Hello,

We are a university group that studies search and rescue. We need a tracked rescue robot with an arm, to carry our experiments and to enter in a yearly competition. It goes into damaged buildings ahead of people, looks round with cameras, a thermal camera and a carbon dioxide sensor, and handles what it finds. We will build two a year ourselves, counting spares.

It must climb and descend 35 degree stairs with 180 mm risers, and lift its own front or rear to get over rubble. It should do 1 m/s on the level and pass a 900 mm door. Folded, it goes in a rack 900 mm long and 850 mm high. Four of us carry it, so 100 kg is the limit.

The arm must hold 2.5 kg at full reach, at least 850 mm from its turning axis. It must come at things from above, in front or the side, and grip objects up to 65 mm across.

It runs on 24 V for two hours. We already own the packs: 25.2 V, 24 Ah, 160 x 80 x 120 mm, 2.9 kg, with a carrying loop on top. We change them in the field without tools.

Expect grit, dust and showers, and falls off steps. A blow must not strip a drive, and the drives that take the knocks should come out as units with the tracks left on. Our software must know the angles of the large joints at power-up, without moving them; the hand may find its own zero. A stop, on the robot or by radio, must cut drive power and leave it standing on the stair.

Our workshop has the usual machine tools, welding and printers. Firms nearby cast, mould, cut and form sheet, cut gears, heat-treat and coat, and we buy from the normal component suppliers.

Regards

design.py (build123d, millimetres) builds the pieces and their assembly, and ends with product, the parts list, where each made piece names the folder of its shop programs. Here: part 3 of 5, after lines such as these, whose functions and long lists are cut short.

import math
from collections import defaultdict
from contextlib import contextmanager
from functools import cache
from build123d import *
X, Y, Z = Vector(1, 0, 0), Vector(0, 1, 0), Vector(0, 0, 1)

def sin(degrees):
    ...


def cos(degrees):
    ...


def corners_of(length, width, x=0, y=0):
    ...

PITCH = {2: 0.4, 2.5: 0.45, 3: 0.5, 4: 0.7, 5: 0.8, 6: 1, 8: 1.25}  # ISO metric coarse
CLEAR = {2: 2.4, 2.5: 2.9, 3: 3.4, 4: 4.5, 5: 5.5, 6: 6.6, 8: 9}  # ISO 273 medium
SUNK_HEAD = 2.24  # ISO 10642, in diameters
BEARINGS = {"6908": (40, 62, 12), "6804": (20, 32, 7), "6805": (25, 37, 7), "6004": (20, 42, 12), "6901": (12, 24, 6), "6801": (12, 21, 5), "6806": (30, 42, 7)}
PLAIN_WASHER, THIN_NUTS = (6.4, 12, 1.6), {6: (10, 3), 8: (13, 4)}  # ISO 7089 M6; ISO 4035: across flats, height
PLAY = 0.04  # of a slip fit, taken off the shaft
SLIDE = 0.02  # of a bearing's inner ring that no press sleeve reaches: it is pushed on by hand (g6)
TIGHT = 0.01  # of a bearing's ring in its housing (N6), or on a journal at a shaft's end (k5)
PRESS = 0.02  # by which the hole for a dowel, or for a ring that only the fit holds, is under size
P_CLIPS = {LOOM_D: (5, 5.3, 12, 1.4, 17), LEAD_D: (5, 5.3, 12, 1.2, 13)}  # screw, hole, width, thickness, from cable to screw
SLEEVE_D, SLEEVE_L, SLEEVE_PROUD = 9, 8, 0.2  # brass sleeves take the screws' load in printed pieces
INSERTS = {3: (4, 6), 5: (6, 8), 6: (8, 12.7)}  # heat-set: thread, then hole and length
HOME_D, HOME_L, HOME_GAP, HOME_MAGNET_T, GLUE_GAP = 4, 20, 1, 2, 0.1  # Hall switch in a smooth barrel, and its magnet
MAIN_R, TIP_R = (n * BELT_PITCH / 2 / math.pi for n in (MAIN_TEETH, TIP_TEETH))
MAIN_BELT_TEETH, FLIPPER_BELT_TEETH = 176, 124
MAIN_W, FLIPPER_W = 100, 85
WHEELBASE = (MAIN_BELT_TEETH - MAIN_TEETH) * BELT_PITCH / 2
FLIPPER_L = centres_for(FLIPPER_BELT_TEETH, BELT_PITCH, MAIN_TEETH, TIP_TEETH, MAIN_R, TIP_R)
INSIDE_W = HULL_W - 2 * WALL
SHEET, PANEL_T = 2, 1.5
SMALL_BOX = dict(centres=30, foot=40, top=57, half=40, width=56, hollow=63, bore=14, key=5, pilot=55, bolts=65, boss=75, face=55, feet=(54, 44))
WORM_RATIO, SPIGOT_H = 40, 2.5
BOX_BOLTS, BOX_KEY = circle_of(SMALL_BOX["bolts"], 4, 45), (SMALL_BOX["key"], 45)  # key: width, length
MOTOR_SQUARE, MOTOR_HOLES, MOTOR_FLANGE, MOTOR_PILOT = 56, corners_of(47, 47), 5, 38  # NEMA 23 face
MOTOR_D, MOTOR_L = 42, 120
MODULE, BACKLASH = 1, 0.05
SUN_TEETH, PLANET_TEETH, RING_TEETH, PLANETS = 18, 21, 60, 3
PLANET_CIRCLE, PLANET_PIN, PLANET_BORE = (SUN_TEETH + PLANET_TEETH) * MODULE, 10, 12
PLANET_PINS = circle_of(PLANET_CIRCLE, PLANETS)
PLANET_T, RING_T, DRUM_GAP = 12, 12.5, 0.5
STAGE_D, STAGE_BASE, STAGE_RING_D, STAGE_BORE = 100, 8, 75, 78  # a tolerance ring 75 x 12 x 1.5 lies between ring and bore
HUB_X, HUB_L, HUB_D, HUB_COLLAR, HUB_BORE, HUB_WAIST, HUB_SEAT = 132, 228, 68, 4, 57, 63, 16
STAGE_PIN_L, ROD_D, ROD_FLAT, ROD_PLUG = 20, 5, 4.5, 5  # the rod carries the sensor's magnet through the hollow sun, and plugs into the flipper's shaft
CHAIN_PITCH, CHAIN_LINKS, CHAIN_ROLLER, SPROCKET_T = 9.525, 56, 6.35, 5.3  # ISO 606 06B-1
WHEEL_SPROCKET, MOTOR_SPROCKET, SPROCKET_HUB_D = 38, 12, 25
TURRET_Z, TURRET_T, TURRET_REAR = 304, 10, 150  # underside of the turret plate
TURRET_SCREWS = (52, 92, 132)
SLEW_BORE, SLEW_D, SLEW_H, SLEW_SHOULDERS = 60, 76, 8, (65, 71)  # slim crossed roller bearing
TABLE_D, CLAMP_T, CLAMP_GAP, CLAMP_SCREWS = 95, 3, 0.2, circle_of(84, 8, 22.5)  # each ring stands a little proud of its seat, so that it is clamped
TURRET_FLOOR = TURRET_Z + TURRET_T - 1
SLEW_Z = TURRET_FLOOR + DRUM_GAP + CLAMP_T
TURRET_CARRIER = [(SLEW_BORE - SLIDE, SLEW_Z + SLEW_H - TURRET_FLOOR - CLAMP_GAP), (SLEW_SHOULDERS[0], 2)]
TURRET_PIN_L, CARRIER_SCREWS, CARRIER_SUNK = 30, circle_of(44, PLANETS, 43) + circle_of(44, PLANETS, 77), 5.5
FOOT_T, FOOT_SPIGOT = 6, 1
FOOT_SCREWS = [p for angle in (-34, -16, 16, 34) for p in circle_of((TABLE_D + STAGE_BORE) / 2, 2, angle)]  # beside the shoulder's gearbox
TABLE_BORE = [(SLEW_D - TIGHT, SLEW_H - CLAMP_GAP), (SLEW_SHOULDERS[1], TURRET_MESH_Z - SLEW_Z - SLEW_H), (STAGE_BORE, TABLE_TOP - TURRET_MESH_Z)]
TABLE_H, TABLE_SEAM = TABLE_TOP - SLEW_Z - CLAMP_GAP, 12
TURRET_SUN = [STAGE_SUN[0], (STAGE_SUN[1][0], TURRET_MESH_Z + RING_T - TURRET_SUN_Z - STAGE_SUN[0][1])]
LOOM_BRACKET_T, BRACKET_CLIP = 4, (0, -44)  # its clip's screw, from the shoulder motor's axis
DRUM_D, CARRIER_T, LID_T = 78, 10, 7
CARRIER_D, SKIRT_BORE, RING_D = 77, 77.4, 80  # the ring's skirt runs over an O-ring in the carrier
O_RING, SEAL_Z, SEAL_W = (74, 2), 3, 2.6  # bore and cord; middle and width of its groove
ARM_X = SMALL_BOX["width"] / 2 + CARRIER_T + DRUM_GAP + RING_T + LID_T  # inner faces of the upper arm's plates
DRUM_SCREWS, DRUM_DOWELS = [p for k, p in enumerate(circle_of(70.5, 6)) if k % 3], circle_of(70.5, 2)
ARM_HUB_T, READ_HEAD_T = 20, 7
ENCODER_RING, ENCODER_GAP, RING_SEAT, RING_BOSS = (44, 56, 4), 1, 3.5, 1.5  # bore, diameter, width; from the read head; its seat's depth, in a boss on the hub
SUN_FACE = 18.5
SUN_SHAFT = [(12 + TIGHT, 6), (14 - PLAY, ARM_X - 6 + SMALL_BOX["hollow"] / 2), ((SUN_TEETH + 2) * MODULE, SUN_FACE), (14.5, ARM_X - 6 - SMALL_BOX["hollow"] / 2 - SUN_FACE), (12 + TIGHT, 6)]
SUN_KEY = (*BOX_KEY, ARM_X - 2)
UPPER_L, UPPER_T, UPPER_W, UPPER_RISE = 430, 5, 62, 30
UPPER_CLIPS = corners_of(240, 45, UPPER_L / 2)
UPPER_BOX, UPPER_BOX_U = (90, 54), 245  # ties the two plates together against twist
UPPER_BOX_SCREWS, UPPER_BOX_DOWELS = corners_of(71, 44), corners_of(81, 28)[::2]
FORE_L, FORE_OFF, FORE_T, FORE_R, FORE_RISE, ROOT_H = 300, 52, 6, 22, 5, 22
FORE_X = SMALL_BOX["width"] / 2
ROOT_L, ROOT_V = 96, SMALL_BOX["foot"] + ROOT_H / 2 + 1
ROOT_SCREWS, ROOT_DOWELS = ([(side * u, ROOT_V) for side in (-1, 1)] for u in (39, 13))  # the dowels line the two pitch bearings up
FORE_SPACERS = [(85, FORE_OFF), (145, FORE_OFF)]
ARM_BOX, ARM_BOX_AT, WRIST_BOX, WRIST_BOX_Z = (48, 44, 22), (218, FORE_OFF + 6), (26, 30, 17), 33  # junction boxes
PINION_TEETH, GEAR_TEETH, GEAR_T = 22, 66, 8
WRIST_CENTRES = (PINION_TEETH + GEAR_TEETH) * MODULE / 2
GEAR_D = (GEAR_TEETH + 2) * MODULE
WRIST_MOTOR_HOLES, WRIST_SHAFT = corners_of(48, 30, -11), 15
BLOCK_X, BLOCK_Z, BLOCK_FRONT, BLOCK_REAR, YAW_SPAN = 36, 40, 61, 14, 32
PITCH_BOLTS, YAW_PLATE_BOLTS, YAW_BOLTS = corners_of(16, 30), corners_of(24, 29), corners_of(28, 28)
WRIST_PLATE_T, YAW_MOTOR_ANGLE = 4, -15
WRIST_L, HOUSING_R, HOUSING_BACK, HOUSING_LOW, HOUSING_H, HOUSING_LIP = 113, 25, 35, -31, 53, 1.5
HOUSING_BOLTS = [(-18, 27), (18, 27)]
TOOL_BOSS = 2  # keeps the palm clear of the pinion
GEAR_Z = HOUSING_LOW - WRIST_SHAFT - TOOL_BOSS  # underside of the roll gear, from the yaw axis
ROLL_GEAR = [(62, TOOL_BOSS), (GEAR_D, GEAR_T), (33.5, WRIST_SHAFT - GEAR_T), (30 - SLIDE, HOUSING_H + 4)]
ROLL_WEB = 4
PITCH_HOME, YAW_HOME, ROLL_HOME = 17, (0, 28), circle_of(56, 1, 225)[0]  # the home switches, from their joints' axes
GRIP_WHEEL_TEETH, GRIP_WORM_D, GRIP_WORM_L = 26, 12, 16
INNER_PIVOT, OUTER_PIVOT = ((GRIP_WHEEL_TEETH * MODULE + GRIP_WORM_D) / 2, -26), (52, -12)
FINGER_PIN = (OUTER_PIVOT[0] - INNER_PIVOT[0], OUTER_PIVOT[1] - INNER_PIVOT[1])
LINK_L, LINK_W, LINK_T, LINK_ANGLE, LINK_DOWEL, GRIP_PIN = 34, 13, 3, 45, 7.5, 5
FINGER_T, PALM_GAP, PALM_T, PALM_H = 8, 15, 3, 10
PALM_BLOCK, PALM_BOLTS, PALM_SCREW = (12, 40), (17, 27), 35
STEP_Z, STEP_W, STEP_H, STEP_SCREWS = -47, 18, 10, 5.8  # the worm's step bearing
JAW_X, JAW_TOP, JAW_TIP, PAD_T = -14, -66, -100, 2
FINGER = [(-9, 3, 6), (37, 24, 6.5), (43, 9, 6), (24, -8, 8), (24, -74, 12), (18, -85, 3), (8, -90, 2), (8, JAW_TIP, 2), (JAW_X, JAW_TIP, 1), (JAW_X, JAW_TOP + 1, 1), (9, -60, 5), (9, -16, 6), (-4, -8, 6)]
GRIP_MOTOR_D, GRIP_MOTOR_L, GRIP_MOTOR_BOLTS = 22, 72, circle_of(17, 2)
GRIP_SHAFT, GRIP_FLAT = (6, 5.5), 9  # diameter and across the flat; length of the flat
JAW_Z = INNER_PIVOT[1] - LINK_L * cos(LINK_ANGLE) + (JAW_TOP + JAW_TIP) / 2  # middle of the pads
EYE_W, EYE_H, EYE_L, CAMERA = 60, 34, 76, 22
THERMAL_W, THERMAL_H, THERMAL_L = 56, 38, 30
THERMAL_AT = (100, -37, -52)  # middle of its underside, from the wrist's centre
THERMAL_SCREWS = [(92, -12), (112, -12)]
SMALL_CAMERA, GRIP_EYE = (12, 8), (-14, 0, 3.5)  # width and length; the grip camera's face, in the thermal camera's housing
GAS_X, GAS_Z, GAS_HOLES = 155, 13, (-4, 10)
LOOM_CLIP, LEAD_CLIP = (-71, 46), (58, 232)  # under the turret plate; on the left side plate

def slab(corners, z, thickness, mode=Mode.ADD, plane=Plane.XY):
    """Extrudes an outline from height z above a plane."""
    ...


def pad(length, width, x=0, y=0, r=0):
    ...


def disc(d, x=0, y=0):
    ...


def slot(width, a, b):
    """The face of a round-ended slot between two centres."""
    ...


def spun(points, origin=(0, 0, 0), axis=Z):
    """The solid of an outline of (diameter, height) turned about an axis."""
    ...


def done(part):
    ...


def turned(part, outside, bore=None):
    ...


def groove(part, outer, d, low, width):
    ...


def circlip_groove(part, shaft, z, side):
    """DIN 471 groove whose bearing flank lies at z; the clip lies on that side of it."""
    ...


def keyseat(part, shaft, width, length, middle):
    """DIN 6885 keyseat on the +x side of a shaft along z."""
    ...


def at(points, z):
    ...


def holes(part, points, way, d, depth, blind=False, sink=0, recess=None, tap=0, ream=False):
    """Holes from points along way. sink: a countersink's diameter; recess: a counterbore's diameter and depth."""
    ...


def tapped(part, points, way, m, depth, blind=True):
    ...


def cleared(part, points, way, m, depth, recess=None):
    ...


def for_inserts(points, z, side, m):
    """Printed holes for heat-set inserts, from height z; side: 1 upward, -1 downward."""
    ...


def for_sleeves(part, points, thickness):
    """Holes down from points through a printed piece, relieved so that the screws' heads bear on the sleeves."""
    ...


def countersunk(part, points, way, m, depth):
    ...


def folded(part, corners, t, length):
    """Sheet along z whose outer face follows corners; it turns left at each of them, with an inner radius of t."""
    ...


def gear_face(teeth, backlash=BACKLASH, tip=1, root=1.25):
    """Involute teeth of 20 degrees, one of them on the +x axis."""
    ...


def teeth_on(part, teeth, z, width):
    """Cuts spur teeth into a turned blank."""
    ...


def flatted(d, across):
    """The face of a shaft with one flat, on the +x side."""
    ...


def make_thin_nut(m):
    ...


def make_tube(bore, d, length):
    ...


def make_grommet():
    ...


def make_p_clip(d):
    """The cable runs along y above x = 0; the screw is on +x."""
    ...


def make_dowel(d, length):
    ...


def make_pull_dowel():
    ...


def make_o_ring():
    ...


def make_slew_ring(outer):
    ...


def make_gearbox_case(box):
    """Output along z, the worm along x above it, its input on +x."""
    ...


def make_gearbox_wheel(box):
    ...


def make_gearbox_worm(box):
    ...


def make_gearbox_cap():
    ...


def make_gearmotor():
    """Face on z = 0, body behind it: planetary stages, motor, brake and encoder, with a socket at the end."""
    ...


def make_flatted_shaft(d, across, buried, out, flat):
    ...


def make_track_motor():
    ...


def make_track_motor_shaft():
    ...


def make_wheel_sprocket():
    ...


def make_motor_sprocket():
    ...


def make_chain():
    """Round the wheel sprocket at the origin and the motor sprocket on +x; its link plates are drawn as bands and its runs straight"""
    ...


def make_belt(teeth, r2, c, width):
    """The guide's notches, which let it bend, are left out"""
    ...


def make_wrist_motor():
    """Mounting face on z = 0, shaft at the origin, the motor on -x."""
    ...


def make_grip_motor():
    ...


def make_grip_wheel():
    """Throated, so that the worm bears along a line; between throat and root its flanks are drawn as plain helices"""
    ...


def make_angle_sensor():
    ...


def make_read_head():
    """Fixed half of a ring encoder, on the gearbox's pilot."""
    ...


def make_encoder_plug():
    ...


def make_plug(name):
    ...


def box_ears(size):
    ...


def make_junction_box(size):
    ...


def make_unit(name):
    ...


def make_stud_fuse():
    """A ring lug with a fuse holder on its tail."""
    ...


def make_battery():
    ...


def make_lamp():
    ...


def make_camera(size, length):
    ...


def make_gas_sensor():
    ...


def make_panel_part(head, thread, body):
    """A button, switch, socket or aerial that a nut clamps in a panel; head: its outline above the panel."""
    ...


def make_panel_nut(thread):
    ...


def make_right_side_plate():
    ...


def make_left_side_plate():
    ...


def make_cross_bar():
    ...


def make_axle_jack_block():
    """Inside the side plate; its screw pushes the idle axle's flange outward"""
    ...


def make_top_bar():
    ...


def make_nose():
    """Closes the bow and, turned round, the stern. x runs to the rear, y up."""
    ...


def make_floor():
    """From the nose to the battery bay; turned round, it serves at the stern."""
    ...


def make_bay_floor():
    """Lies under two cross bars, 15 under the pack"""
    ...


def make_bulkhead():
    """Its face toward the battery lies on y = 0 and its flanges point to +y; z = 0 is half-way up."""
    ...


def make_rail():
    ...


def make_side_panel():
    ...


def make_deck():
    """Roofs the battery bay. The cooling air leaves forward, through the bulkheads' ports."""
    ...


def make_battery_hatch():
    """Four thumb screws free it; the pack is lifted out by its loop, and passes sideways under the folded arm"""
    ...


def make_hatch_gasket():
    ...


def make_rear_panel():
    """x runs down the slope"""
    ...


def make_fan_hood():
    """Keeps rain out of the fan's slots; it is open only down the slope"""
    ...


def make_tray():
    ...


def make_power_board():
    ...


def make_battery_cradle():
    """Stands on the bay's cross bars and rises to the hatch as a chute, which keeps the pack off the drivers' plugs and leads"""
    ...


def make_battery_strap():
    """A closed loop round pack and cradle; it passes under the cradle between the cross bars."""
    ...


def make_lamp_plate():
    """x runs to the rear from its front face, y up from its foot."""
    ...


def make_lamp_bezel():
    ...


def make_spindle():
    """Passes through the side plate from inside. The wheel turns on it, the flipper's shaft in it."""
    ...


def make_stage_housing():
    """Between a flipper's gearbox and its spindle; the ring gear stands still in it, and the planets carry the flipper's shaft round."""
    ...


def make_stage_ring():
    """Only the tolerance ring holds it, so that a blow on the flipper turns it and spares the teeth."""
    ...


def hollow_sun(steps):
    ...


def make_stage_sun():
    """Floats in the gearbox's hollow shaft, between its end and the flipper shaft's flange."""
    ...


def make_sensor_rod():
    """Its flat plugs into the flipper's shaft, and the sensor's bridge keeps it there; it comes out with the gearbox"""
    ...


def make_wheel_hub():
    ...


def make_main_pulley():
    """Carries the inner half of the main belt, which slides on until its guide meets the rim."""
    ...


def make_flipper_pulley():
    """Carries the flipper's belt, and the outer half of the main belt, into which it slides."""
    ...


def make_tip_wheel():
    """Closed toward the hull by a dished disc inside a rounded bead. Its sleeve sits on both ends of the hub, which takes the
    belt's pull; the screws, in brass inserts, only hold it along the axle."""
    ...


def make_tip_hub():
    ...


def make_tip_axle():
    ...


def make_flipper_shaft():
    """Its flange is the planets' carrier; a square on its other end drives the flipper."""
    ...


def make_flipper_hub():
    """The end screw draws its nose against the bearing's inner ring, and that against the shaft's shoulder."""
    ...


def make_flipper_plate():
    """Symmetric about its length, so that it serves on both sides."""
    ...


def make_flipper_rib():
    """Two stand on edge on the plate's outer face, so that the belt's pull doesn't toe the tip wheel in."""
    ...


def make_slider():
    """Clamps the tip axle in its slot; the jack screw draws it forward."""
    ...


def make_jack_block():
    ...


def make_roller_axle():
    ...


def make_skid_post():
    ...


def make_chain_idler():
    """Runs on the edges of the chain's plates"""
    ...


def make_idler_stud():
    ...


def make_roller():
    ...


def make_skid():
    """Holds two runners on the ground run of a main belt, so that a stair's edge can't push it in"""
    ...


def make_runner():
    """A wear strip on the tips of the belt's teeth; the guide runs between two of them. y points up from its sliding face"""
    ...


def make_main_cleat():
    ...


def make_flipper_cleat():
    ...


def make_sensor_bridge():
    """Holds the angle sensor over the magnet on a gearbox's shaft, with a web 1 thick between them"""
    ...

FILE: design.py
# ================================================================ turret
def make_turret_plate():
    half, floor = INSIDE_W / 2, TURRET_FLOOR - TURRET_Z
    with BuildPart() as plate:
        slab([(-56, -56, 50), (56, -56, 50), (56, 34, 20), (half, 34), (half, TURRET_REAR), (-half, TURRET_REAR), (-half, 34), (-56, 34, 20)], 0, TURRET_T)
        for x in (-46, 46):
            slab(pad(72, 50, x, 106, 10), 0, TURRET_T, Mode.SUBTRACT)
        holes(plate, [(0, 0, TURRET_T)], -Z, TABLE_D + 2, TURRET_T - floor)  # the table's clamp runs in it
        holes(plate, [(0, 0, 0)], Z, SMALL_BOX["pilot"] + PLAY, 3)  # centres the gearbox
        holes(plate, [(0, 0, 0)], Z, 25.5, TURRET_T)
        cleared(plate, at(BOX_BOLTS, TURRET_T), -Z, 6, TURRET_T, (11, 5.5))
        holes(plate, at(PLANET_PINS, floor), -Z, PLANET_PIN, floor - 3, ream=True)
        tapped(plate, at(CARRIER_SCREWS, floor), -Z, 5, floor - 3, False)
        tapped(plate, at([LOOM_CLIP], 0), Z, 5, TURRET_T, False)
        for side in (-1, 1):
            tapped(plate, [(side * half, y, TURRET_T / 2) for y in TURRET_SCREWS], -side * X, 6, 15)
    return done(plate)


def make_turret_table():
    """Turns on the slewing bearing's outer ring. A tolerance ring holds the ring gear in it, so that a blow on the arm spares the teeth."""
    with BuildPart() as table:
        turned(table, [(TABLE_D, TABLE_H)], TABLE_BORE)
        groove(table, TABLE_D, TABLE_D - 1, TABLE_H - TABLE_SEAM - 1, 1)
        tapped(table, at(CLAMP_SCREWS, 0), Z, 4, 7)
        tapped(table, at(FOOT_SCREWS, TABLE_H), -Z, 4, 10)
    return done(table)


def make_slew_clamp():
    """Holds the bearing's outer ring in the table."""
    with BuildPart() as clamp:
        slab(disc(TABLE_D), 0, CLAMP_T)
        holes(clamp, [(0, 0, 0)], Z, SLEW_SHOULDERS[1], CLAMP_T)
        countersunk(clamp, at(CLAMP_SCREWS, 0), Z, 4, CLAMP_T)
    return done(clamp)


def make_slew_spacer():
    """Under the bearing's inner ring"""
    with BuildPart() as sleeve:
        turned(sleeve, [(SLEW_SHOULDERS[0] + 1, SLEW_Z - TURRET_FLOOR)], SLEW_BORE + 0.1)
    return done(sleeve)


def make_turret_carrier():
    """Clamps the bearing's inner ring on the turret plate. The planets' pins go on into the plate, and take the torque"""
    top = sum(length for _, length in TURRET_CARRIER)
    with BuildPart() as carrier:
        turned(carrier, TURRET_CARRIER, 21)
        cleared(carrier, at(CARRIER_SCREWS, top), -Z, 5, top, (9.5, CARRIER_SUNK))
        holes(carrier, at(PLANET_PINS, top), -Z, PLANET_PIN - PRESS, top, ream=True)
    return done(carrier)


def make_turret_sun():
    """Stands on the gearbox's hollow shaft; the sensor's rod hangs through it"""
    return hollow_sun(TURRET_SUN)


DRUM_RELIEF = pad(30, 14, -SMALL_BOX["width"] / 2 - 13, 0, 5)


def make_foot_plate():
    """Shuts the table's gears in, and carries the shoulder's gearbox."""
    top = FOOT_SPIGOT + FOOT_T
    with BuildPart() as plate:
        turned(plate, [(STAGE_BORE - PLAY, FOOT_SPIGOT), (TABLE_D + 3, FOOT_T)])
        slab(DRUM_RELIEF, top - 1, 1, Mode.SUBTRACT)  # under the drum
        holes(plate, [(0, 0, top)], -Z, ROD_D - PRESS, top, ream=True)
        holes(plate, at(corners_of(*SMALL_BOX["feet"][::-1]), 0), Z, CLEAR[6], top, sink=round(SUNK_HEAD * 6 + 2 * FOOT_SPIGOT, 2))
        countersunk(plate, at(FOOT_SCREWS, top), -Z, 4, FOOT_T)
    return done(plate)


BRACKET_SCREWS = MOTOR_HOLES[::3]


def make_loom_bracket():
    """On the shoulder motor's flange; it holds the turret's loom, so that no pull reaches a plug. x runs to the right, y up."""
    u, v = BRACKET_CLIP
    with BuildPart() as bracket:
        slab([(18, 29, 3), (18, -22, 3), (u - 9, v + 9, 3), (u - 9, v - 22, 3), (u + 9, v - 22, 3), (33, -32, 5), (33, 29, 3)], 0, LOOM_BRACKET_T)
        slab(disc(MOTOR_D + 2), 0, LOOM_BRACKET_T, Mode.SUBTRACT)
        cleared(bracket, at(BRACKET_SCREWS, 0), Z, 4, LOOM_BRACKET_T)
        tapped(bracket, at([BRACKET_CLIP], 0), Z, 5, LOOM_BRACKET_T, False)
    return done(bracket)


# ================================================================ shoulder and elbow
def make_carrier():
    """Screwed to the gearbox: the planets stand still, and the ring round them turns the link. An O-ring keeps the grease in."""
    with BuildPart() as carrier:
        turned(carrier, [(CARRIER_D, CARRIER_T - 4), (68, 4)], [(SMALL_BOX["pilot"] + PLAY, 3), (26, 1), (21, CARRIER_T - 4)])
        groove(carrier, CARRIER_D, O_RING[0], SEAL_Z - SEAL_W / 2, SEAL_W)
        cleared(carrier, at(BOX_BOLTS, CARRIER_T), -Z, 6, CARRIER_T, (11, 4))
        holes(carrier, at(PLANET_PINS, CARRIER_T), -Z, PLANET_PIN - PRESS, CARRIER_T - 3, ream=True)
    return done(carrier)


def make_planet():
    with BuildPart() as planet:
        turned(planet, [((PLANET_TEETH + 2) * MODULE, PLANET_T)], PLANET_BORE)
        teeth_on(planet, PLANET_TEETH, 0, PLANET_T)
    return done(planet)


def ring_teeth():
    return gear_face(RING_TEETH, -BACKLASH, 1.25, 0.95)


def make_ring_gear():
    length = CARRIER_T + RING_T
    with BuildPart() as ring:
        turned(ring, [(RING_D, length)], [(SKIRT_BORE, CARRIER_T), ((RING_TEETH - 2) * MODULE, RING_T)])
        slab(ring_teeth(), CARRIER_T, RING_T, Mode.SUBTRACT)
        tapped(ring, at(DRUM_SCREWS, length), -Z, 4, RING_T, False)
        holes(ring, at(DRUM_DOWELS, length), -Z, 4 - PRESS, RING_T, ream=True)
    return done(ring)


def make_drum_lid():
    _, seat, width = BEARINGS["6901"]
    with BuildPart() as lid:
        turned(lid, [(RING_D, LID_T)], [(21, LID_T - width), (seat - TIGHT, width)])
        cleared(lid, at(DRUM_SCREWS, LID_T), -Z, 4, LID_T)
        holes(lid, at(DRUM_DOWELS, LID_T), -Z, 4 - PRESS, LID_T, ream=True)
    return done(lid)


def make_sun_shaft():
    with BuildPart() as shaft:
        turned(shaft, SUN_SHAFT)
        circlip_groove(shaft, 14, ARM_X - SMALL_BOX["hollow"] / 2, -1)
        keyseat(shaft, 14, *SUN_KEY)
        teeth_on(shaft, SUN_TEETH, ARM_X + SMALL_BOX["hollow"] / 2, SUN_FACE)
    return done(shaft)


def make_arm_hub():
    """Carries the sun shaft's far bearing, and the joint encoder's magnet ring, glued against a shoulder that sets its gap."""
    _, seat, width = BEARINGS["6901"]
    d, top = ENCODER_RING[1], RING_BOSS + ARM_HUB_T
    with BuildPart() as hub:
        turned(hub, [(d + 6, RING_BOSS), (DRUM_D, ARM_HUB_T)], [(d + GLUE_GAP / 2, RING_SEAT), (d - 5, top - RING_SEAT - 2 - width), (21, 2), (seat - TIGHT, width)])
        tapped(hub, at(DRUM_SCREWS, top), -Z, 4, 11)
        holes(hub, at(DRUM_DOWELS, top), -Z, 4 - PRESS, ARM_HUB_T, ream=True)
    return done(hub)


def at_both_ends(points):
    return [(x + u, y) for u in (0, UPPER_L) for x, y in points]


def at_box(points):
    return [(UPPER_BOX_U + x, y) for x, y in points]

def make_upper_arm_plate():
    with BuildPart() as plate:
        slab(pad(UPPER_L, UPPER_W, UPPER_L / 2), 0, UPPER_T)
        for x, y in at_both_ends([(0, 0)]):
            slab(disc(RING_D + 2, x, y), 0, UPPER_T)
        for a, b in ((68, 160), (325, UPPER_L - 68)):
            slab(slot(28, (a, 0), (b, 0)), 0, UPPER_T, Mode.SUBTRACT)
        holes(plate, at(at_both_ends([(0, 0)]), 0), Z, 20, UPPER_T)
        cleared(plate, at(at_both_ends(DRUM_SCREWS), 0), Z, 4, UPPER_T)
        holes(plate, at(at_both_ends(DRUM_DOWELS), 0), Z, 4 - PRESS, UPPER_T, ream=True)
        cleared(plate, at(at_box(UPPER_BOX_SCREWS), 0), Z, 5, UPPER_T)
        holes(plate, at(at_box(UPPER_BOX_DOWELS), 0), Z, 5 - PRESS, UPPER_T, ream=True)
        tapped(plate, at(UPPER_CLIPS, 0), Z, 5, UPPER_T, False)
    return done(plate)


UPPER_BOX_WINDOW = pad(UPPER_BOX[0] - 10, UPPER_BOX[1] - 5, r=24)


def make_upper_arm_box():
    """A tube across the arm, screwed and dowelled to both plates, so that neither can swing against the other"""
    with BuildPart() as tube:
        slab(pad(*UPPER_BOX, r=2), 0, 2 * ARM_X)
        slab(UPPER_BOX_WINDOW, 0, 2 * ARM_X, Mode.SUBTRACT)
        for z, way in ((0, Z), (2 * ARM_X, -Z)):
            tapped(tube, at(UPPER_BOX_SCREWS, z), way, 5, 13)
            holes(tube, [(u, -way.Z * v, z) for u, v in UPPER_BOX_DOWELS], way, 5, 12, blind=True, ream=True)
    return done(tube)


def make_forearm_spacer():
    with BuildPart() as post:
        turned(post, [(12, 2 * FORE_X)])
        tapped(post, [(0, 0, 0)], Z, 5, 13)
        tapped(post, [(0, 0, 2 * FORE_X)], -Z, 5, 13)
    return done(post)


ROOT_WINDOW = pad(40, 22, r=6)


def make_forearm_root():
    """Stands on the feet of the elbow's gearbox"""
    with BuildPart() as root:
        slab(pad(ROOT_L, 2 * FORE_X), 0, ROOT_H)
        slab(ROOT_WINDOW, 0, ROOT_H, Mode.SUBTRACT)
        cleared(root, at(corners_of(*SMALL_BOX["feet"]), ROOT_H), -Z, 6, ROOT_H, (11, ROOT_H - 8))
        for side in (-1, 1):
            tapped(root, [(u, side * FORE_X, v - SMALL_BOX["foot"]) for u, v in ROOT_SCREWS], -side * Y, 6, 12)
        holes(root, [(u, FORE_X, v - SMALL_BOX["foot"]) for u, v in ROOT_DOWELS], -Y, 6 - PRESS, 2 * FORE_X, ream=True)  # in line for both plates
    return done(root)


PITCH_MOTOR_HOLES = [(FORE_L - WRIST_CENTRES + x, FORE_OFF + y) for x, y in WRIST_MOTOR_HOLES]


def forearm_plate(left):
    """x runs from the elbow to the wrist, y up, z to the left; the left one carries the pitch motor."""
    _, seat, width = BEARINGS["6801"]
    low, high, inner, outward = FORE_OFF - FORE_R, FORE_OFF + FORE_R, FORE_T * (not left), Z if left else -Z
    with BuildPart() as plate:
        slab([(-ROOT_L / 2, SMALL_BOX["foot"] + 3, 3), (48, SMALL_BOX["foot"] + 3, 15), (66, low, 15), (FORE_L + FORE_R, low, FORE_R - 0.5), (FORE_L + FORE_R, high, FORE_R - 0.5), (66, high, 40), (-ROOT_L / 2, SMALL_BOX["foot"] + ROOT_H + 1, 3)], 0, FORE_T)
        slab(slot(20, (105, FORE_OFF), (125, FORE_OFF)), 0, FORE_T, Mode.SUBTRACT)
        holes(plate, [(FORE_L, FORE_OFF, inner)], outward, 18, FORE_T, recess=(seat - TIGHT, width), ream=True)
        cleared(plate, at(ROOT_SCREWS, inner), outward, 6, FORE_T)
        holes(plate, at(ROOT_DOWELS, inner), outward, 6 - PRESS, FORE_T, ream=True)
        cleared(plate, at(FORE_SPACERS, inner), outward, 5, FORE_T)
        if left:
            countersunk(plate, at(PITCH_MOTOR_HOLES, inner), outward, 4, FORE_T)
            holes(plate, [(FORE_L - WRIST_CENTRES, FORE_OFF, inner)], outward, 13.1, FORE_T)
        else:
            tapped(plate, [(ARM_BOX_AT[0] + u, ARM_BOX_AT[1], inner) for u, _ in box_ears(ARM_BOX)], outward, 3, FORE_T, False)
            holes(plate, [(FORE_L - PITCH_HOME, FORE_OFF, inner)], outward, HOME_D + GLUE_GAP, FORE_T)
    return done(plate)


def make_left_forearm_plate():
    return forearm_plate(True)


def make_right_forearm_plate():
    return forearm_plate(False)


# ================================================================ wrist
SPIGOT_D, SPIGOT_L = 12, 3
PINION_BORE = flatted(8 + PLAY, 7 + PLAY)  # the flat drives it; retaining compound keeps it on


def make_pinion():
    with BuildPart() as pinion:
        turned(pinion, [((PINION_TEETH + 2) * MODULE, GEAR_T)], 5.9)
        slab(PINION_BORE, 0, GEAR_T, Mode.SUBTRACT)
        teeth_on(pinion, PINION_TEETH, 0, GEAR_T)
    return done(pinion)


def trunnion(part, d):
    """A spigot in the pitch block, a flange on its side, and a journal in the forearm's bearing."""
    turned(part, [(SPIGOT_D - PLAY, SPIGOT_L), (d, GEAR_T), (14.5, FORE_X - BLOCK_X / 2 - GEAR_T), (12 + TIGHT, 5)])
    cleared(part, at(PITCH_BOLTS, SPIGOT_L + GEAR_T), -Z, 4, GEAR_T, (8, 4.4))


def make_pitch_gear():
    with BuildPart() as gear:
        trunnion(gear, GEAR_D)
        teeth_on(gear, GEAR_TEETH, SPIGOT_L, GEAR_T)
    return done(gear)


def make_trunnion():
    with BuildPart() as part:
        trunnion(part, 45)
        holes(part, [(PITCH_HOME, 0, SPIGOT_L + GEAR_T)], -Z, HOME_D + GLUE_GAP, HOME_MAGNET_T)
    return done(part)


def make_pitch_block():
    """z runs forward along the yaw axis from the pitch axis, which is x."""
    with BuildPart() as block:
        slab(pad(BLOCK_X, BLOCK_FRONT + BLOCK_REAR, 0, (BLOCK_FRONT - BLOCK_REAR) / 2, 1.5), -BLOCK_Z / 2, BLOCK_Z, plane=Plane.XZ)
        holes(block, [(0, 0, BLOCK_FRONT)], -Z, 21, BLOCK_FRONT + BLOCK_REAR, recess=(BEARINGS["6901"][1] - TIGHT, YAW_SPAN), ream=True)
        holes(block, [(BLOCK_X / 2, 0, 0)], -X, SPIGOT_D, BLOCK_X, ream=True)
        tapped(block, at(YAW_PLATE_BOLTS, BLOCK_FRONT), -Z, 4, 10)
        tapped(block, [(0, -BLOCK_Z / 2, WRIST_BOX_Z + u) for u, _ in box_ears(WRIST_BOX)], Y, 3, 5)
        for side in (-1, 1):
            tapped(block, [(side * BLOCK_X / 2, y, z) for z, y in PITCH_BOLTS], -side * X, 4, 10)
    return done(block)


def bearing_spacer(number, span):
    """Lies between the outer rings of two bearings in one bore."""
    _, seat, width = BEARINGS[number]
    with BuildPart() as sleeve:
        turned(sleeve, [(seat - 2 * PLAY, span - 2 * width)], seat - 4)
    return done(sleeve)


def make_yaw_bearing_spacer():
    return bearing_spacer("6901", YAW_SPAN)


def make_roll_bearing_spacer():
    return bearing_spacer("6806", HOUSING_H)


def make_roll_inner_spacer():
    """Lies between the inner rings, so that the spindle's shoulder and circlip hold both."""
    bore, _, width = BEARINGS["6806"]
    with BuildPart() as sleeve:
        turned(sleeve, [(bore + 4, HOUSING_H - 2 * width)], bore + 0.1)
    return done(sleeve)


def turned_by(points, angle):
    return [(p[0] * cos(angle) - p[1] * sin(angle), p[0] * sin(angle) + p[1] * cos(angle), *p[2:]) for p in points]


MOTOR_BED = [(WRIST_CENTRES - x, y) for x, y in WRIST_MOTOR_HOLES]  # a wrist motor's holes, from its joint's axis


def home_ear(plate, place):
    slab(slot(12, (0, 0), place), 0, WRIST_PLATE_T)
    holes(plate, at([place], 0), Z, HOME_D + GLUE_GAP, WRIST_PLATE_T)


def make_yaw_plate():
    with BuildPart() as plate:
        slab(pad(BLOCK_X + 4, BLOCK_Z + 4, r=6), 0, WRIST_PLATE_T)
        slab(turned_by(pad(86, 44, 44, 0, 5), YAW_MOTOR_ANGLE), 0, WRIST_PLATE_T)
        home_ear(plate, YAW_HOME)
        holes(plate, [(0, 0, WRIST_PLATE_T)], -Z, 20, WRIST_PLATE_T)
        holes(plate, at(turned_by([(WRIST_CENTRES, 0)], YAW_MOTOR_ANGLE), WRIST_PLATE_T), -Z, 13.1, WRIST_PLATE_T)
        countersunk(plate, at(YAW_PLATE_BOLTS + turned_by(MOTOR_BED, YAW_MOTOR_ANGLE), WRIST_PLATE_T), -Z, 4, WRIST_PLATE_T)
    return done(plate)


# The end washer seats on the shaft, so that its screw puts no load through the balls.
YAW_GEAR = [(12 - SLIDE, YAW_SPAN + 0.1), (15, WRIST_SHAFT - GEAR_T), (GEAR_D, GEAR_T), (50, WRIST_L - HOUSING_BACK - BLOCK_FRONT - WRIST_SHAFT), (SPIGOT_D - PLAY, SPIGOT_L)]
YAW_GEAR_Z = YAW_GEAR[0][1] + YAW_GEAR[1][1]


def make_yaw_gear():
    with BuildPart() as gear:
        turned(gear, YAW_GEAR)
        cleared(gear, at(YAW_BOLTS, YAW_GEAR_Z), Z, 4, GEAR_T + YAW_GEAR[3][1], (8, 4.4))
        holes(gear, at([YAW_HOME], YAW_GEAR_Z), Z, HOME_D + GLUE_GAP, HOME_MAGNET_T)
        tapped(gear, [(0, 0, 0)], Z, 5, 11)
        teeth_on(gear, GEAR_TEETH, YAW_GEAR_Z, GEAR_T)
    return done(gear)


def housing_outline():
    return [(-HOUSING_R, -HOUSING_R, HOUSING_R - 0.5), (HOUSING_R, -HOUSING_R, HOUSING_R - 0.5), (HOUSING_R, HOUSING_BACK, 3), (-HOUSING_R, HOUSING_BACK, 3)]


def make_roll_housing():
    with BuildPart() as housing:
        slab(housing_outline(), 0, HOUSING_H + HOUSING_LIP)
        holes(housing, [(0, 0, 0)], Z, 40, HOUSING_H + HOUSING_LIP, recess=(BEARINGS["6806"][1] - TIGHT, HOUSING_H), ream=True)
        holes(housing, [(0, HOUSING_BACK, -HOUSING_LOW)], -Y, SPIGOT_D, SPIGOT_L + 0.5, ream=True)
        tapped(housing, [(x, HOUSING_BACK, z - HOUSING_LOW) for x, z in YAW_BOLTS], -Y, 4, 9)
        tapped(housing, at(HOUSING_BOLTS, 0), Z, 4, 10)
    return done(housing)


def make_roll_plate():
    with BuildPart() as plate:
        slab([(-HOUSING_R, -HOUSING_R, HOUSING_R - 0.5), (30, -HOUSING_R, 20), (42, -21, 20), (120, -21, 4), (120, 0, 4), (86, 22, 6), (36, 22, 8), (HOUSING_R, HOUSING_BACK, 3), (-HOUSING_R, HOUSING_BACK, 3)], 0, WRIST_PLATE_T)
        home_ear(plate, ROLL_HOME)
        holes(plate, [(0, 0, 0)], Z, 38, WRIST_PLATE_T)
        holes(plate, [(WRIST_CENTRES, 0, 0)], Z, 13.1, WRIST_PLATE_T)
        countersunk(plate, at(HOUSING_BOLTS + MOTOR_BED, 0), Z, 4, WRIST_PLATE_T)
        tapped(plate, at(THERMAL_SCREWS, 0), Z, 3, WRIST_PLATE_T, False)
    return done(plate)


PALM_HOLES = [(side * x, 0) for side in (-1, 1) for x in PALM_BOLTS]


def make_roll_gear():
    """The tool flange. Its hollow spindle holds the gripper's motor."""
    length = sum(step[1] for step in ROLL_GEAR)
    with BuildPart() as gear:
        turned(gear, ROLL_GEAR, [(12, ROLL_WEB), (GRIP_MOTOR_D + 1, length - ROLL_WEB)])
        circlip_groove(gear, 30, TOOL_BOSS + WRIST_SHAFT + HOUSING_H, 1)
        cleared(gear, at(GRIP_MOTOR_BOLTS, 0), Z, 2, ROLL_WEB)
        tapped(gear, at(PALM_HOLES[1::2], 0), Z, 3, TOOL_BOSS + GEAR_T, False)
        tapped(gear, at(PALM_HOLES[::2], 0), Z, 3, 5)
        holes(gear, at([ROLL_HOME], 0), Z, HOME_D + GLUE_GAP, TOOL_BOSS + GEAR_T)
        teeth_on(gear, GEAR_TEETH, TOOL_BOSS, GEAR_T)
    return done(gear)


# ================================================================ gripper
def make_palm_block():
    with BuildPart() as block:
        slab(pad(PALM_BLOCK[1] - PALM_BLOCK[0], PALM_GAP, sum(PALM_BLOCK) / 2), -PALM_H, PALM_H)
        cleared(block, [(x, 0, -PALM_H) for x in PALM_BOLTS], Z, 3, PALM_H, (6, 4))
        tapped(block, [(PALM_SCREW, PALM_GAP / 2, -PALM_H / 2)], -Y, 3, PALM_GAP, False)
    return done(block)


def both_sides(points):
    return [(side * x, y) for side in (-1, 1) for x, y in points]


def make_palm_plate():
    """x across the gripper, y up; the worm shows in its window."""
    half = [(STEP_W / 2 + 2, STEP_Z, 3), (15, -35, 4), (28, -33, 6), (42, -20, 6), (60, -20, 7), (60, -4, 7), (40, -0.5, 3)]
    with BuildPart() as plate:
        slab(half + [(-x, y, r) for x, y, r in half[::-1]], 0, PALM_T)
        slab(pad(14, 27, 0, -19, 3), 0, PALM_T, Mode.SUBTRACT)
        holes(plate, at(both_sides([INNER_PIVOT, OUTER_PIVOT]), 0), Z, GRIP_PIN - PRESS, PALM_T, ream=True)
        cleared(plate, at(both_sides([(PALM_SCREW, -PALM_H / 2)]), 0), Z, 3, PALM_T)
        cleared(plate, at(both_sides([(STEP_SCREWS, STEP_Z + STEP_H / 2)]), 0), Z, 2.5, PALM_T)
    return done(plate)


def make_step_bearing():
    """Takes the worm's thrust while the jaws grip."""
    with BuildPart() as step:
        slab(pad(STEP_W, PALM_GAP), 0, STEP_H)
        holes(step, [(0, 0, STEP_H)], -Z, 5, STEP_H, ream=True)
        tapped(step, [(x, PALM_GAP / 2, STEP_H / 2) for x in (-STEP_SCREWS, STEP_SCREWS)], -Y, 2.5, PALM_GAP, False)
    return done(step)


WORM_NECK, WORM_HUB = 9, 11
GRIP_WORM = [(5 - PLAY, 6), (WORM_NECK, INNER_PIVOT[1] - GRIP_WORM_L / 2 - STEP_Z - STEP_H), (GRIP_WORM_D + 2 * MODULE, GRIP_WORM_L), (WORM_HUB, -INNER_PIVOT[1] - GRIP_WORM_L / 2 - 3)]
GRIP_WORM_MID = GRIP_WORM[0][1] + GRIP_WORM[1][1] + GRIP_WORM_L / 2
GRIP_WORM_TOP = sum(step[1] for step in GRIP_WORM)
WORM_LEAD, WORM_ROOT = math.pi * MODULE, GRIP_WORM_D / 2 - 1.25 * MODULE
WORM_GAP = WORM_LEAD / 2 + 4 * BACKLASH - 2.5 * MODULE * math.tan(math.radians(20))  # width of the groove's floor
WORM_BORE = flatted(*[size + PLAY for size in GRIP_SHAFT]).rotate(Axis.Z, -90)  # the flat drives it; the set screw only keeps it on


def make_grip_worm():
    """One start, right-handed; a groove lies on +x at the wheels' height."""
    top = GRIP_WORM_D / 2 + 1.3 * MODULE
    mouth = WORM_GAP / 2 + (top - WORM_ROOT) * math.tan(math.radians(20))
    section = Face(Wire.make_polygon([(WORM_ROOT, 0, -WORM_GAP / 2), (top, 0, -mouth), (top, 0, mouth), (WORM_ROOT, 0, WORM_GAP / 2)]))
    one_turn = Solid.sweep(section, Edge.make_helix(WORM_LEAD, WORM_LEAD, WORM_ROOT), is_frenet=True)
    with BuildPart() as worm:
        turned(worm, GRIP_WORM)
        groove(worm, GRIP_WORM[2][0], WORM_NECK, GRIP_WORM_MID + GRIP_WORM_L / 2, 4)  # run-out of the thread
        for side in (-1, 1):  # bevels, so that the thread doesn't end in a feather edge
            end = GRIP_WORM_MID + side * GRIP_WORM_L / 2
            add(spun([(WORM_NECK, end), (2 * top, end), (2 * top, end - side * (top - WORM_NECK / 2))]), mode=Mode.SUBTRACT)
        for k in range(-3, 3):
            add(one_turn.moved(Location((0, 0, GRIP_WORM_MID + k * WORM_LEAD))), mode=Mode.SUBTRACT)
        holes(worm, [(0, 0, GRIP_WORM_TOP)], -Z, 5, GRIP_FLAT + 2, blind=True)
        slab(WORM_BORE, GRIP_WORM_TOP - GRIP_FLAT, GRIP_FLAT, Mode.SUBTRACT)
        tapped(worm, [(0, -WORM_HUB / 2, GRIP_WORM_TOP - 4)], Y, 3, WORM_HUB / 2 - 1, False)
    return done(worm)


def link(driven):
    with BuildPart() as bar:
        slab(slot(LINK_W, (0, 0), (LINK_L, 0)), 0, LINK_T)
        holes(bar, [(0, 0, 0)], Z, GRIP_PIN + 0.05, LINK_T, ream=True)
        holes(bar, [(LINK_L, 0, 0)], Z, GRIP_PIN - PRESS, LINK_T, ream=True)
        if driven:
            holes(bar, [(LINK_DOWEL, 0, 0)], Z, 3 - PRESS, LINK_T, ream=True)
    return done(bar)


def make_inner_link():
    return link(True)


def make_outer_link():
    return link(False)


def make_finger():
    with BuildPart() as finger:
        slab(FINGER, 0, FINGER_T)
        holes(finger, at([(0, 0), FINGER_PIN], 0), Z, GRIP_PIN + 0.05, FINGER_T, ream=True)
    return done(finger)


def make_jaw_pad():
    with BuildPart() as rubber:
        slab(pad(JAW_TOP - JAW_TIP - 2, FINGER_T, r=1), 0, PAD_T)
    return done(rubber)


# ================================================================ cameras
EYE_SCREWS = corners_of(*SMALL_BOX["feet"][::-1])[:2]


def make_shoulder_camera_housing():
    with BuildPart() as housing:
        slab(pad(EYE_W, EYE_L, r=4), 0, SLEEVE_L)
        slab(pad(EYE_W, 40, 0, 20 - EYE_L / 2, 4), 0, EYE_H)
        chamfer(housing.faces().sort_by(Axis.Z)[-1].edges(), 2)
        slab(pad(EYE_W - 6, EYE_H - 11, 0, EYE_H / 2 + 2.5, 2), -3, EYE_L / 2 - 17, Mode.SUBTRACT, Plane.XZ)
        slab(pad(CAMERA + 0.2, CAMERA + 0.2, 0, EYE_H / 2 + 2.5, 1), -2, EYE_L / 2 + 2, Mode.SUBTRACT, Plane.XZ)
        for_sleeves(housing, at(EYE_SCREWS, SLEEVE_L), SLEEVE_L)
    return done(housing)


THERMAL_EYE = (12, THERMAL_H - 14)
GAS_SCREWS = [(8, 0), (20, 0)]
GRIP_SIGHT = Vector(0, 0, GEAR_Z + JAW_Z) - Vector(THERMAL_AT) - Vector(GRIP_EYE)
GRIP_VIEW = Plane(GRIP_EYE, Z.cross(GRIP_SIGHT), GRIP_SIGHT)  # looks at the point between the jaws
GRIP_LEAD_AT = GRIP_VIEW.origin - GRIP_VIEW.z_dir * (SMALL_CAMERA[1] - 2)


def make_thermal_camera_housing():
    lug = HOUSING_LOW - WRIST_PLATE_T - THERMAL_AT[2]
    with BuildPart() as housing:
        slab(pad(THERMAL_W, THERMAL_L, r=3), 0, THERMAL_H)
        slab(pad(32, 20, 2, THERMAL_L / 2 + 7, 2), lug - 6, 6)
        slab(pad(THERMAL_W - 6, THERMAL_H - lug - 5, 0, (THERMAL_H + lug) / 2 - 0.5, 2), -THERMAL_L / 2, 10, Mode.SUBTRACT, Plane.XZ)
        slab(pad(CAMERA + 0.2, CAMERA + 0.2, *THERMAL_EYE, 1), -THERMAL_L / 2, THERMAL_L, Mode.SUBTRACT, Plane.XZ)
        slab(pad(THERMAL_W, 1.5, 0, 9), THERMAL_L / 2 - 1, 1, Mode.SUBTRACT, Plane.XZ)  # the step above its base
        add(spun([(0, 0), (16, 0), (16, 3), (7, 5), (7, 11), (0, 11)], (THERMAL_W / 2, -4, 16), X))  # the boss on its end
        slab(pad(SMALL_CAMERA[0] + 0.2, SMALL_CAMERA[0] + 0.2, r=1), -SMALL_CAMERA[1], 30, Mode.SUBTRACT, GRIP_VIEW)
        add(spun([(0, 0), (8, 0), (32, 15), (0, 15)], GRIP_EYE, GRIP_VIEW.z_dir), mode=Mode.SUBTRACT)
        holes(housing, [GRIP_LEAD_AT], Y, 4, THERMAL_L)  # for its lead
        cleared(housing, [(x - THERMAL_AT[0], y - THERMAL_AT[1], lug) for x, y in THERMAL_SCREWS], -Z, 3, 6)
        for_inserts(GAS_SCREWS, 0, 1, 3)
    return done(housing)


def make_sensor_bracket():
    reach = GAS_X - THERMAL_AT[0]
    with BuildPart() as bracket:
        folded(bracket, [(2, -SHEET), (reach, -SHEET), (reach, GAS_Z + 17)], SHEET, 18)
        cleared(bracket, [(x, 0, 0) for x, _ in GAS_SCREWS], -Y, 3, SHEET)
        cleared(bracket, [(reach, GAS_Z + y, 0) for y in GAS_HOLES], -X, 3, SHEET)
    return done(bracket)


# ================================================================ list of pieces
PIECES, MAKERS = {}, {}
BRIGHT, BLACK, GREY, CREAM = "aluminium", "black anodised", "#8d96a8 paint", "#e4dfc2 paint"
AL, AL_SHEET, AL_HARD, STEEL, GEAR_STEEL = "aluminium 6061-T6", "aluminium 5052-H32", "aluminium 7075-T6", "steel C45", "alloy steel 42CrMo4"


def made(material, finish, *makers):
    for maker in makers:
        folder = maker.__name__.removeprefix("make_")
        name = folder.replace("_", " ").capitalize()
        PIECES[name], MAKERS[name] = {"folder": folder, "material": material, "finish": finish}, maker


def bought(name, sold_as, maker, **facts):
    PIECES[name], MAKERS[name] = {"bought": sold_as, **facts}, maker
    return name


@cache
def shape(name):
    return MAKERS[name]()


def threads_of(name):
    """The tapped holes of a bought unit."""
    return [{"male": False, "d": f["tap"], "pitch": PITCH[f["tap"]], "from": list(p), "to": list(p + f["way"] * f["depth"])} for f in getattr(shape(name), "table", []) if f.get("tap") for p in f["points"]]


made(AL, BRIGHT, make_right_side_plate, make_left_side_plate, make_cross_bar, make_top_bar, make_rail, make_wheel_hub, make_flipper_plate, make_slider, make_jack_block,
     make_flipper_rib, make_axle_jack_block, make_stage_housing, make_sensor_rod,
     make_turret_table, make_slew_clamp, make_slew_spacer, make_foot_plate, make_arm_hub, make_upper_arm_plate, make_forearm_spacer, make_forearm_root, make_left_forearm_plate, make_right_forearm_plate,
     make_trunnion, make_pitch_block, make_yaw_plate, make_roll_plate, make_yaw_bearing_spacer, make_roll_bearing_spacer, make_roll_inner_spacer)
made(AL, BLACK, make_tip_hub, make_turret_plate, make_loom_bracket, make_upper_arm_box, make_palm_block, make_palm_plate, make_inner_link, make_outer_link, make_finger)
made(AL, "dark grey anodised", make_roll_housing, make_roller_axle, make_skid_post)
made(AL, CREAM, make_drum_lid)
made(AL_HARD, BRIGHT, make_spindle, make_tip_axle, make_roll_gear, make_pitch_gear, make_yaw_gear)
made(AL_SHEET, GREY, make_nose, make_side_panel, make_deck, make_battery_hatch, make_rear_panel)
made(AL_SHEET, BRIGHT, make_floor, make_bay_floor, make_tray, make_lamp_plate, make_sensor_bracket)
made(AL_SHEET, BLACK, make_bulkhead)
made(STEEL, "zinc steel", make_flipper_hub, make_idler_stud)
made(GEAR_STEEL, "blackened steel", make_flipper_shaft, make_pinion, make_stage_ring, make_carrier, make_turret_carrier)
made("case-hardening steel 16MnCr5", "blackened steel", make_planet, make_sun_shaft, make_stage_sun, make_turret_sun)
made("case-hardening steel 16MnCr5", "polished steel", make_grip_worm)
made(GEAR_STEEL, CREAM, make_ring_gear)
made("phosphor bronze", "bronze", make_step_bearing)
made("acetal (POM)", "black plastic", make_roller, make_chain_idler)
made("PTFE", "white plastic", make_runner)
made("PA12", "#26272b plastic", make_main_pulley, make_flipper_pulley, make_tip_wheel, make_skid, make_battery_cradle, make_sensor_bridge, make_fan_hood)
made("PA12", "#3b3d42 plastic", make_lamp_bezel, make_shoulder_camera_housing)
made("PA12", "#8d96a8 plastic", make_thermal_camera_housing)
made("rubber NR", "black rubber", make_main_cleat, make_flipper_cleat, make_jaw_pad, make_hatch_gasket)
made("FR4", "green", make_power_board)

sold = f"worm gearbox size 030, {WORM_RATIO}:1, 25 N m at low speed, hollow shaft {SMALL_BOX['bore']}, feet tapped M6, NEMA 23 input, sealed"
bought("Small gearbox case", sold, lambda: make_gearbox_case(SMALL_BOX), material="aluminium", finish="#d9dcdf paint", grams=780)
bought("Small gearbox wheel", sold, lambda: make_gearbox_wheel(SMALL_BOX), material="bronze", finish="bronze", grams=290)
bought("Small gearbox worm", sold, lambda: make_gearbox_worm(SMALL_BOX), material="steel", finish="steel", grams=120)
bought("Small gearbox cap", sold, make_gearbox_cap, material="rubber", finish="#4a4c58 plastic", grams=6)
for name, rating in (("Flipper motor", "640 rpm, 1.2 N m, 5.5 A"), ("Turret motor", "640 rpm, 1.2 N m, 5.5 A"), ("Arm motor", "480 rpm, 1.2 N m, 4.2 A"), ("Elbow motor", "960 rpm, 0.6 N m, 4.2 A")):
    sold = f"planetary gear motor 42 mm, 24 V, {rating}, with encoder and holding brake, NEMA 23 face"
    bought(name, sold, make_gearmotor, material="steel", finish="dark grey paint", grams=620)
    bought(f"{name} shaft", sold, lambda: make_flatted_shaft(8, 7, 14.9, 21, 18), material="steel", finish="steel", grams=14)
sold = "brushless planetary gear motor 62 mm, 24 V, 400 W, 10:1, 300 rpm, 12 N m, 20 A, with encoder and spring-applied brake"
bought("Track motor", sold, make_track_motor, material="steel", finish="black paint", grams=2000)
bought("Track motor shaft", sold, make_track_motor_shaft, material="steel", finish="steel", grams=65)
sold = "self-locking worm gear motor 24 V 30 rpm, 3.5 N m, 1.4 A, 58 x 40, shaft 8 mm, with encoder"
bought("Wrist motor", sold, make_wrist_motor, material="zinc alloy", finish="zinc alloy", grams=390)
bought("Wrist motor shaft", sold, lambda: make_flatted_shaft(8, 7, 29.9, WRIST_SHAFT, 12), material="steel", finish="steel", grams=18)
sold = "planetary gear motor 22 mm, 24 V, 120 rpm, 0.8 N m, 0.8 A, with encoder"
bought("Grip motor", sold, make_grip_motor, material="steel", finish="black paint", grams=120)
bought("Grip motor shaft", sold, lambda: make_flatted_shaft(*GRIP_SHAFT, 9.9, 15.5, GRIP_FLAT), material="steel", finish="steel", grams=5)
bought("Grip wheel", f"throated worm wheel, module {MODULE}, {GRIP_WHEEL_TEETH} teeth, right-handed, CuSn12, for a one-start worm of {GRIP_WORM_D}, bored to order", make_grip_wheel, material="bronze", finish="bronze")
for name, outer, grams in (("Slewing bearing outer ring", True, 42), ("Slewing bearing inner ring", False, 38)):
    bought(name, f"slim crossed roller bearing {SLEW_BORE} x {SLEW_D} x {SLEW_H}, sealed, 8.6 kN static", lambda outer=outer: make_slew_ring(outer), material="bearing steel", finish="ground steel", grams=grams)
bought("Main belt", f"timing belt T10, {MAIN_W} wide, endless, {MAIN_BELT_TEETH} teeth, steel cords, K13 V-guide, nylon-faced teeth, 2 mm rubber back", lambda: make_belt(MAIN_BELT_TEETH, MAIN_R, WHEELBASE, MAIN_W), material="rubber", finish="black rubber", grams=1315)
bought("Flipper belt", f"timing belt T10, {FLIPPER_W} wide, endless, {FLIPPER_BELT_TEETH} teeth, steel cords, K13 V-guide, nylon-faced teeth, 2 mm rubber back", lambda: make_belt(FLIPPER_BELT_TEETH, TIP_R, FLIPPER_L, FLIPPER_W), material="rubber", finish="black rubber", grams=800)
bought("Chain", f"roller chain 06B-1, simplex, {CHAIN_LINKS} pitches", make_chain, material="steel", finish="steel", grams=218)
bought("Wheel sprocket", f"plate sprocket 06B-1, {WHEEL_SPROCKET} teeth, bore {HUB_D}, drilled to order", make_wheel_sprocket, material="steel", finish="steel", grams=240)
bought("Motor sprocket", f"sprocket 06B-1, {MOTOR_SPROCKET} teeth, bore 14, keyway and set screw", make_motor_sprocket, material="steel", finish="steel", grams=60)
# The tolerance ring's waves are drawn as a plain band
bought("Tolerance ring", f"tolerance ring {STAGE_RING_D} x 12 x 1.5, spring steel, slips at 130 N m", lambda: make_tube(STAGE_RING_D - 2 * PRESS, STAGE_BORE + 2 * PRESS, 12), material="spring steel", finish="steel", grams=12)
bought("O-ring", "ORING {}x{}".format(*O_RING), make_o_ring)
bought("Pull dowel", "dowel pin 4 x 24 with pulling thread M2.5, form of DIN 7979", make_pull_dowel, material="hardened steel", finish="ground steel")
bought("Stage pin", f"hardened dowel pin ISO 8734, {PLANET_PIN} x {STAGE_PIN_L}", lambda: make_dowel(PLANET_PIN, STAGE_PIN_L), material="hardened steel", finish="ground steel")

bought("Turret pin", f"hardened dowel pin ISO 8734, {PLANET_PIN} x {TURRET_PIN_L}", lambda: make_dowel(PLANET_PIN, TURRET_PIN_L), material="hardened steel", finish="ground steel")
bought("Planet bush", f"wrapped bush {PLANET_PIN} x {PLANET_BORE} x {PLANET_T}, PTFE lined", lambda: make_tube(PLANET_PIN + 0.05, PLANET_BORE, PLANET_T), material="bronze", finish="bronze", grams=3.2)
bought("Planet pin", f"hardened dowel pin ISO 8734, {PLANET_PIN} x 18", lambda: make_dowel(PLANET_PIN, 18), material="hardened steel", finish="ground steel")
bought("Sensor magnet", "MAGNET 6x3", lambda: make_dowel(6, 3))  # magnetised across its diameter
bought("Home magnet", f"MAGNET {HOME_D}x{HOME_MAGNET_T}", lambda: make_dowel(HOME_D, HOME_MAGNET_T))
bought("Home switch", f"Hall switch, smooth barrel {HOME_D} x {HOME_L}, 5 V", lambda: make_dowel(HOME_D, HOME_L), material="stainless steel", finish="steel", grams=2)
bought("Angle sensor", "absolute magnetic angle sensor board, 14 bit, 5 V", make_angle_sensor, material="FR4", finish="green", grams=3)
sold = "absolute magnetic ring encoder, 17 bit, 5 V, with keyed plug"
bought("Encoder head", sold, make_read_head, material="PA6", finish="black plastic", grams=35)
bought("Encoder ring", sold, lambda: make_tube(*ENCODER_RING), material="steel", finish="grey steel", grams=26)
bought("Encoder plug", sold, make_encoder_plug, material="PA6", finish="#c0303c plastic", grams=3)
for name, sold, finish, grams in (("Computer", "embedded computer with inertial unit, CAN, USB and Ethernet, 12 V 20 W", BLACK, 340),
                                  ("Track controller", "brushless motor controller 24 V, 50 A, 100 A peak, CAN, with logic supply, enable input and brake output", BLACK, 150),
                                  ("Motor driver", "two-channel DC motor driver 24 V, 15 A, 30 A peak, CAN, with logic supply, enable, encoder and home inputs and brake outputs", "blue anodised", 70),
                                  ("Fuse block", "fuse block 32 V, 100 A: nine blade fuses and return bus", "black plastic", 160),
                                  ("Radio", "5 GHz radio with stop channel, 12 V 6 W", "grey plastic", 70),
                                  ("Contactor", "sealed contactor 100 A with mirror contact, coil 24 V 4 W, good for a full pack", "black plastic", 190)):
    bought(name, sold, lambda name=name: make_unit(name), material="aluminium" if "anodised" in finish else "PA6", finish=finish, grams=grams)
bought("Stud fuse", "fuse holder on an M8 ring lug, with blade fuse 32 V, 7.5 A", make_stud_fuse, material="PA6", finish="red plastic", grams=12)
bought("Battery", "lithium-ion pack 7S5P, 25.2 V, 24 Ah, with 100 A fuse, 10 A fuse in its charge lead, protection circuit, thermistor and carrying loop", make_battery, material="ABS", finish="blue plastic", grams=2900)
bought("Battery strap", "hook-and-loop strap 25 mm", make_battery_strap, material="fabric", finish="black fabric", grams=20, flexible=True)
bought("White lamp", "LED vehicle lamp 24 V 3 W, white, 24 mm", make_lamp, material="PC", finish="#f1e2cf plastic", grams=18)
bought("Yellow lamp", "LED vehicle lamp 24 V 3 W, yellow, 24 mm", make_lamp, material="PC", finish="#ecd23c plastic", grams=18)
bought("Drive camera", "USB camera 12 x 12, 5 V 0.5 W", lambda: make_camera(*SMALL_CAMERA), material="ABS", finish="black plastic", grams=4)
bought("Grip camera", "USB camera 12 x 12, 5 V 0.5 W", lambda: make_camera(*SMALL_CAMERA), material="ABS", finish="black plastic", grams=4)
bought("Shoulder camera", "USB camera 22 x 22, 5 V 1 W", lambda: make_camera(CAMERA, 16), material="ABS", finish="#5a6072 plastic", grams=14)
bought("Thermal camera", "thermal and colour camera core 22 x 22, USB, 5 V 1 W", lambda: make_camera(CAMERA, 18), material="aluminium", finish="#2e3550 paint", grams=22)
bought("Gas sensor", "carbon dioxide sensor, 5 V 0.2 W", make_gas_sensor, material="ABS", finish="#4a5560 plastic", grams=16)
PANEL_PARTS = {  # thread, pitch, length behind the head, grams, material, finish, what it is, outline of the head
    "Stop button": (22, 1, 38, 60, "PA6", "red plastic", "emergency stop 22 mm, 40 mm mushroom, twist release, 2 NC, 6 A", [(29, 0), (29, 10), (24, 10), (24, 20), (40, 20), (40, 27), (30, 32), (0, 33)]),
    "Isolator": (22, 1, 38, 90, "PA6", "black plastic", "battery isolator switch 32 V, 100 A, 22 mm", [(34, 0), (34, 5), (22, 7), (20, 22), (0, 22)]),
    "Charge socket": (16, 1, 16, 16, "zinc alloy", "nickel", "circular socket 16 mm, 3 pins, 10 A, with cap", [(20, 0), (20, 9), (0, 9)]),
    "Aerial": (6.35, 0.7, 12, 14, "TPE", "black plastic", "stub aerial 5 GHz with SMA bulkhead socket", [(11, 0), (11, 18), (9, 22), (8, 74), (0, 76)]),
    "Arm connector": (24, 1, 14, 70, "zinc alloy", "nickel", "keyed circular connector 24 mm, 37 ways, 7.5 A, socket and plug", [(30, 0), (30, 16), (26, 18), (24, 34), (0, 34)]),
}
for name, (thread, pitch, body, grams, material, finish, sold, head) in PANEL_PARTS.items():
    bought(name, sold, lambda sizes=(head, thread, body): make_panel_part(*sizes), material=material, finish=finish, grams=grams, threads=[{"male": True, "d": thread, "pitch": pitch, "from": [0, 0, 0], "to": [0, 0, -8]}])
    bought(f"Panel nut {thread}", f"thin panel nut, thread {thread} x {pitch}", lambda thread=thread: make_panel_nut(thread), material="brass", finish="nickel", threads=[{"male": False, "d": thread, "pitch": pitch, "from": [0, 0, 0], "to": [0, 0, 3]}])
for name, sold, finish in (("Motor plug", "keyed latching 10-way plug, 8 A", "black plastic"), ("Track motor plug", "keyed latching plug, three 40 A and eight signal contacts", "black plastic"), ("Battery plug", "keyed latching plug, two 100 A and two 10 A poles", "yellow plastic"),
                           ("Driver plug", "keyed latching flat plug, four 20 A and sixteen signal contacts, side exit", "green plastic"), ("Controller plug", "keyed latching flat plug, five 40 A and twelve signal contacts, side exit", "green plastic")):
    bought(name, sold, lambda name=name: make_plug(name), material="PA6", finish=finish, grams=8)
bought("Arm junction box", "junction box with keyed sockets, 37 ways, and USB hub", lambda: make_junction_box(ARM_BOX), material="ABS", finish="black plastic", grams=45)
bought("Wrist junction box", "junction box with keyed sockets, 30 ways, and USB hub", lambda: make_junction_box(WRIST_BOX), material="ABS", finish="black plastic", grams=16)
bought("Grommet", "rubber grommet for a 25 mm hole, 25 x 19, 2 mm panel", make_grommet, material="rubber", finish="black rubber", grams=3)
for d, (m, _, width, _, _) in P_CLIPS.items():
    bought(f"P-clip {d}", f"nylon P-clip {d} mm, {width} wide, M{m}, black", lambda d=d: make_p_clip(d), material="PA6", finish="black plastic")
for m in (3, 5):
    bought(f"Insert M{m}", f"INSERT M{m}x{INSERTS[m][1]}", lambda m=m: make_tube(m, INSERTS[m][0], -INSERTS[m][1]))
bought("Insert M6", "heat-set insert M6 x {1}, for a hole of {0}".format(*INSERTS[6]), lambda: make_tube(6, INSERTS[6][0] + 0.08, -INSERTS[6][1]), material="brass", finish="brass",
       threads=[{"male": False, "d": 6, "pitch": PITCH[6], "from": [0, 0, 0], "to": [0, 0, -INSERTS[6][1]]}])
bought("Plain washer M6", "ISO7089 M6", lambda: make_tube(*PLAIN_WASHER))
for m in THIN_NUTS:
    bought(f"Thin nut M{m}", f"ISO4035 M{m}", lambda m=m: make_thin_nut(m))
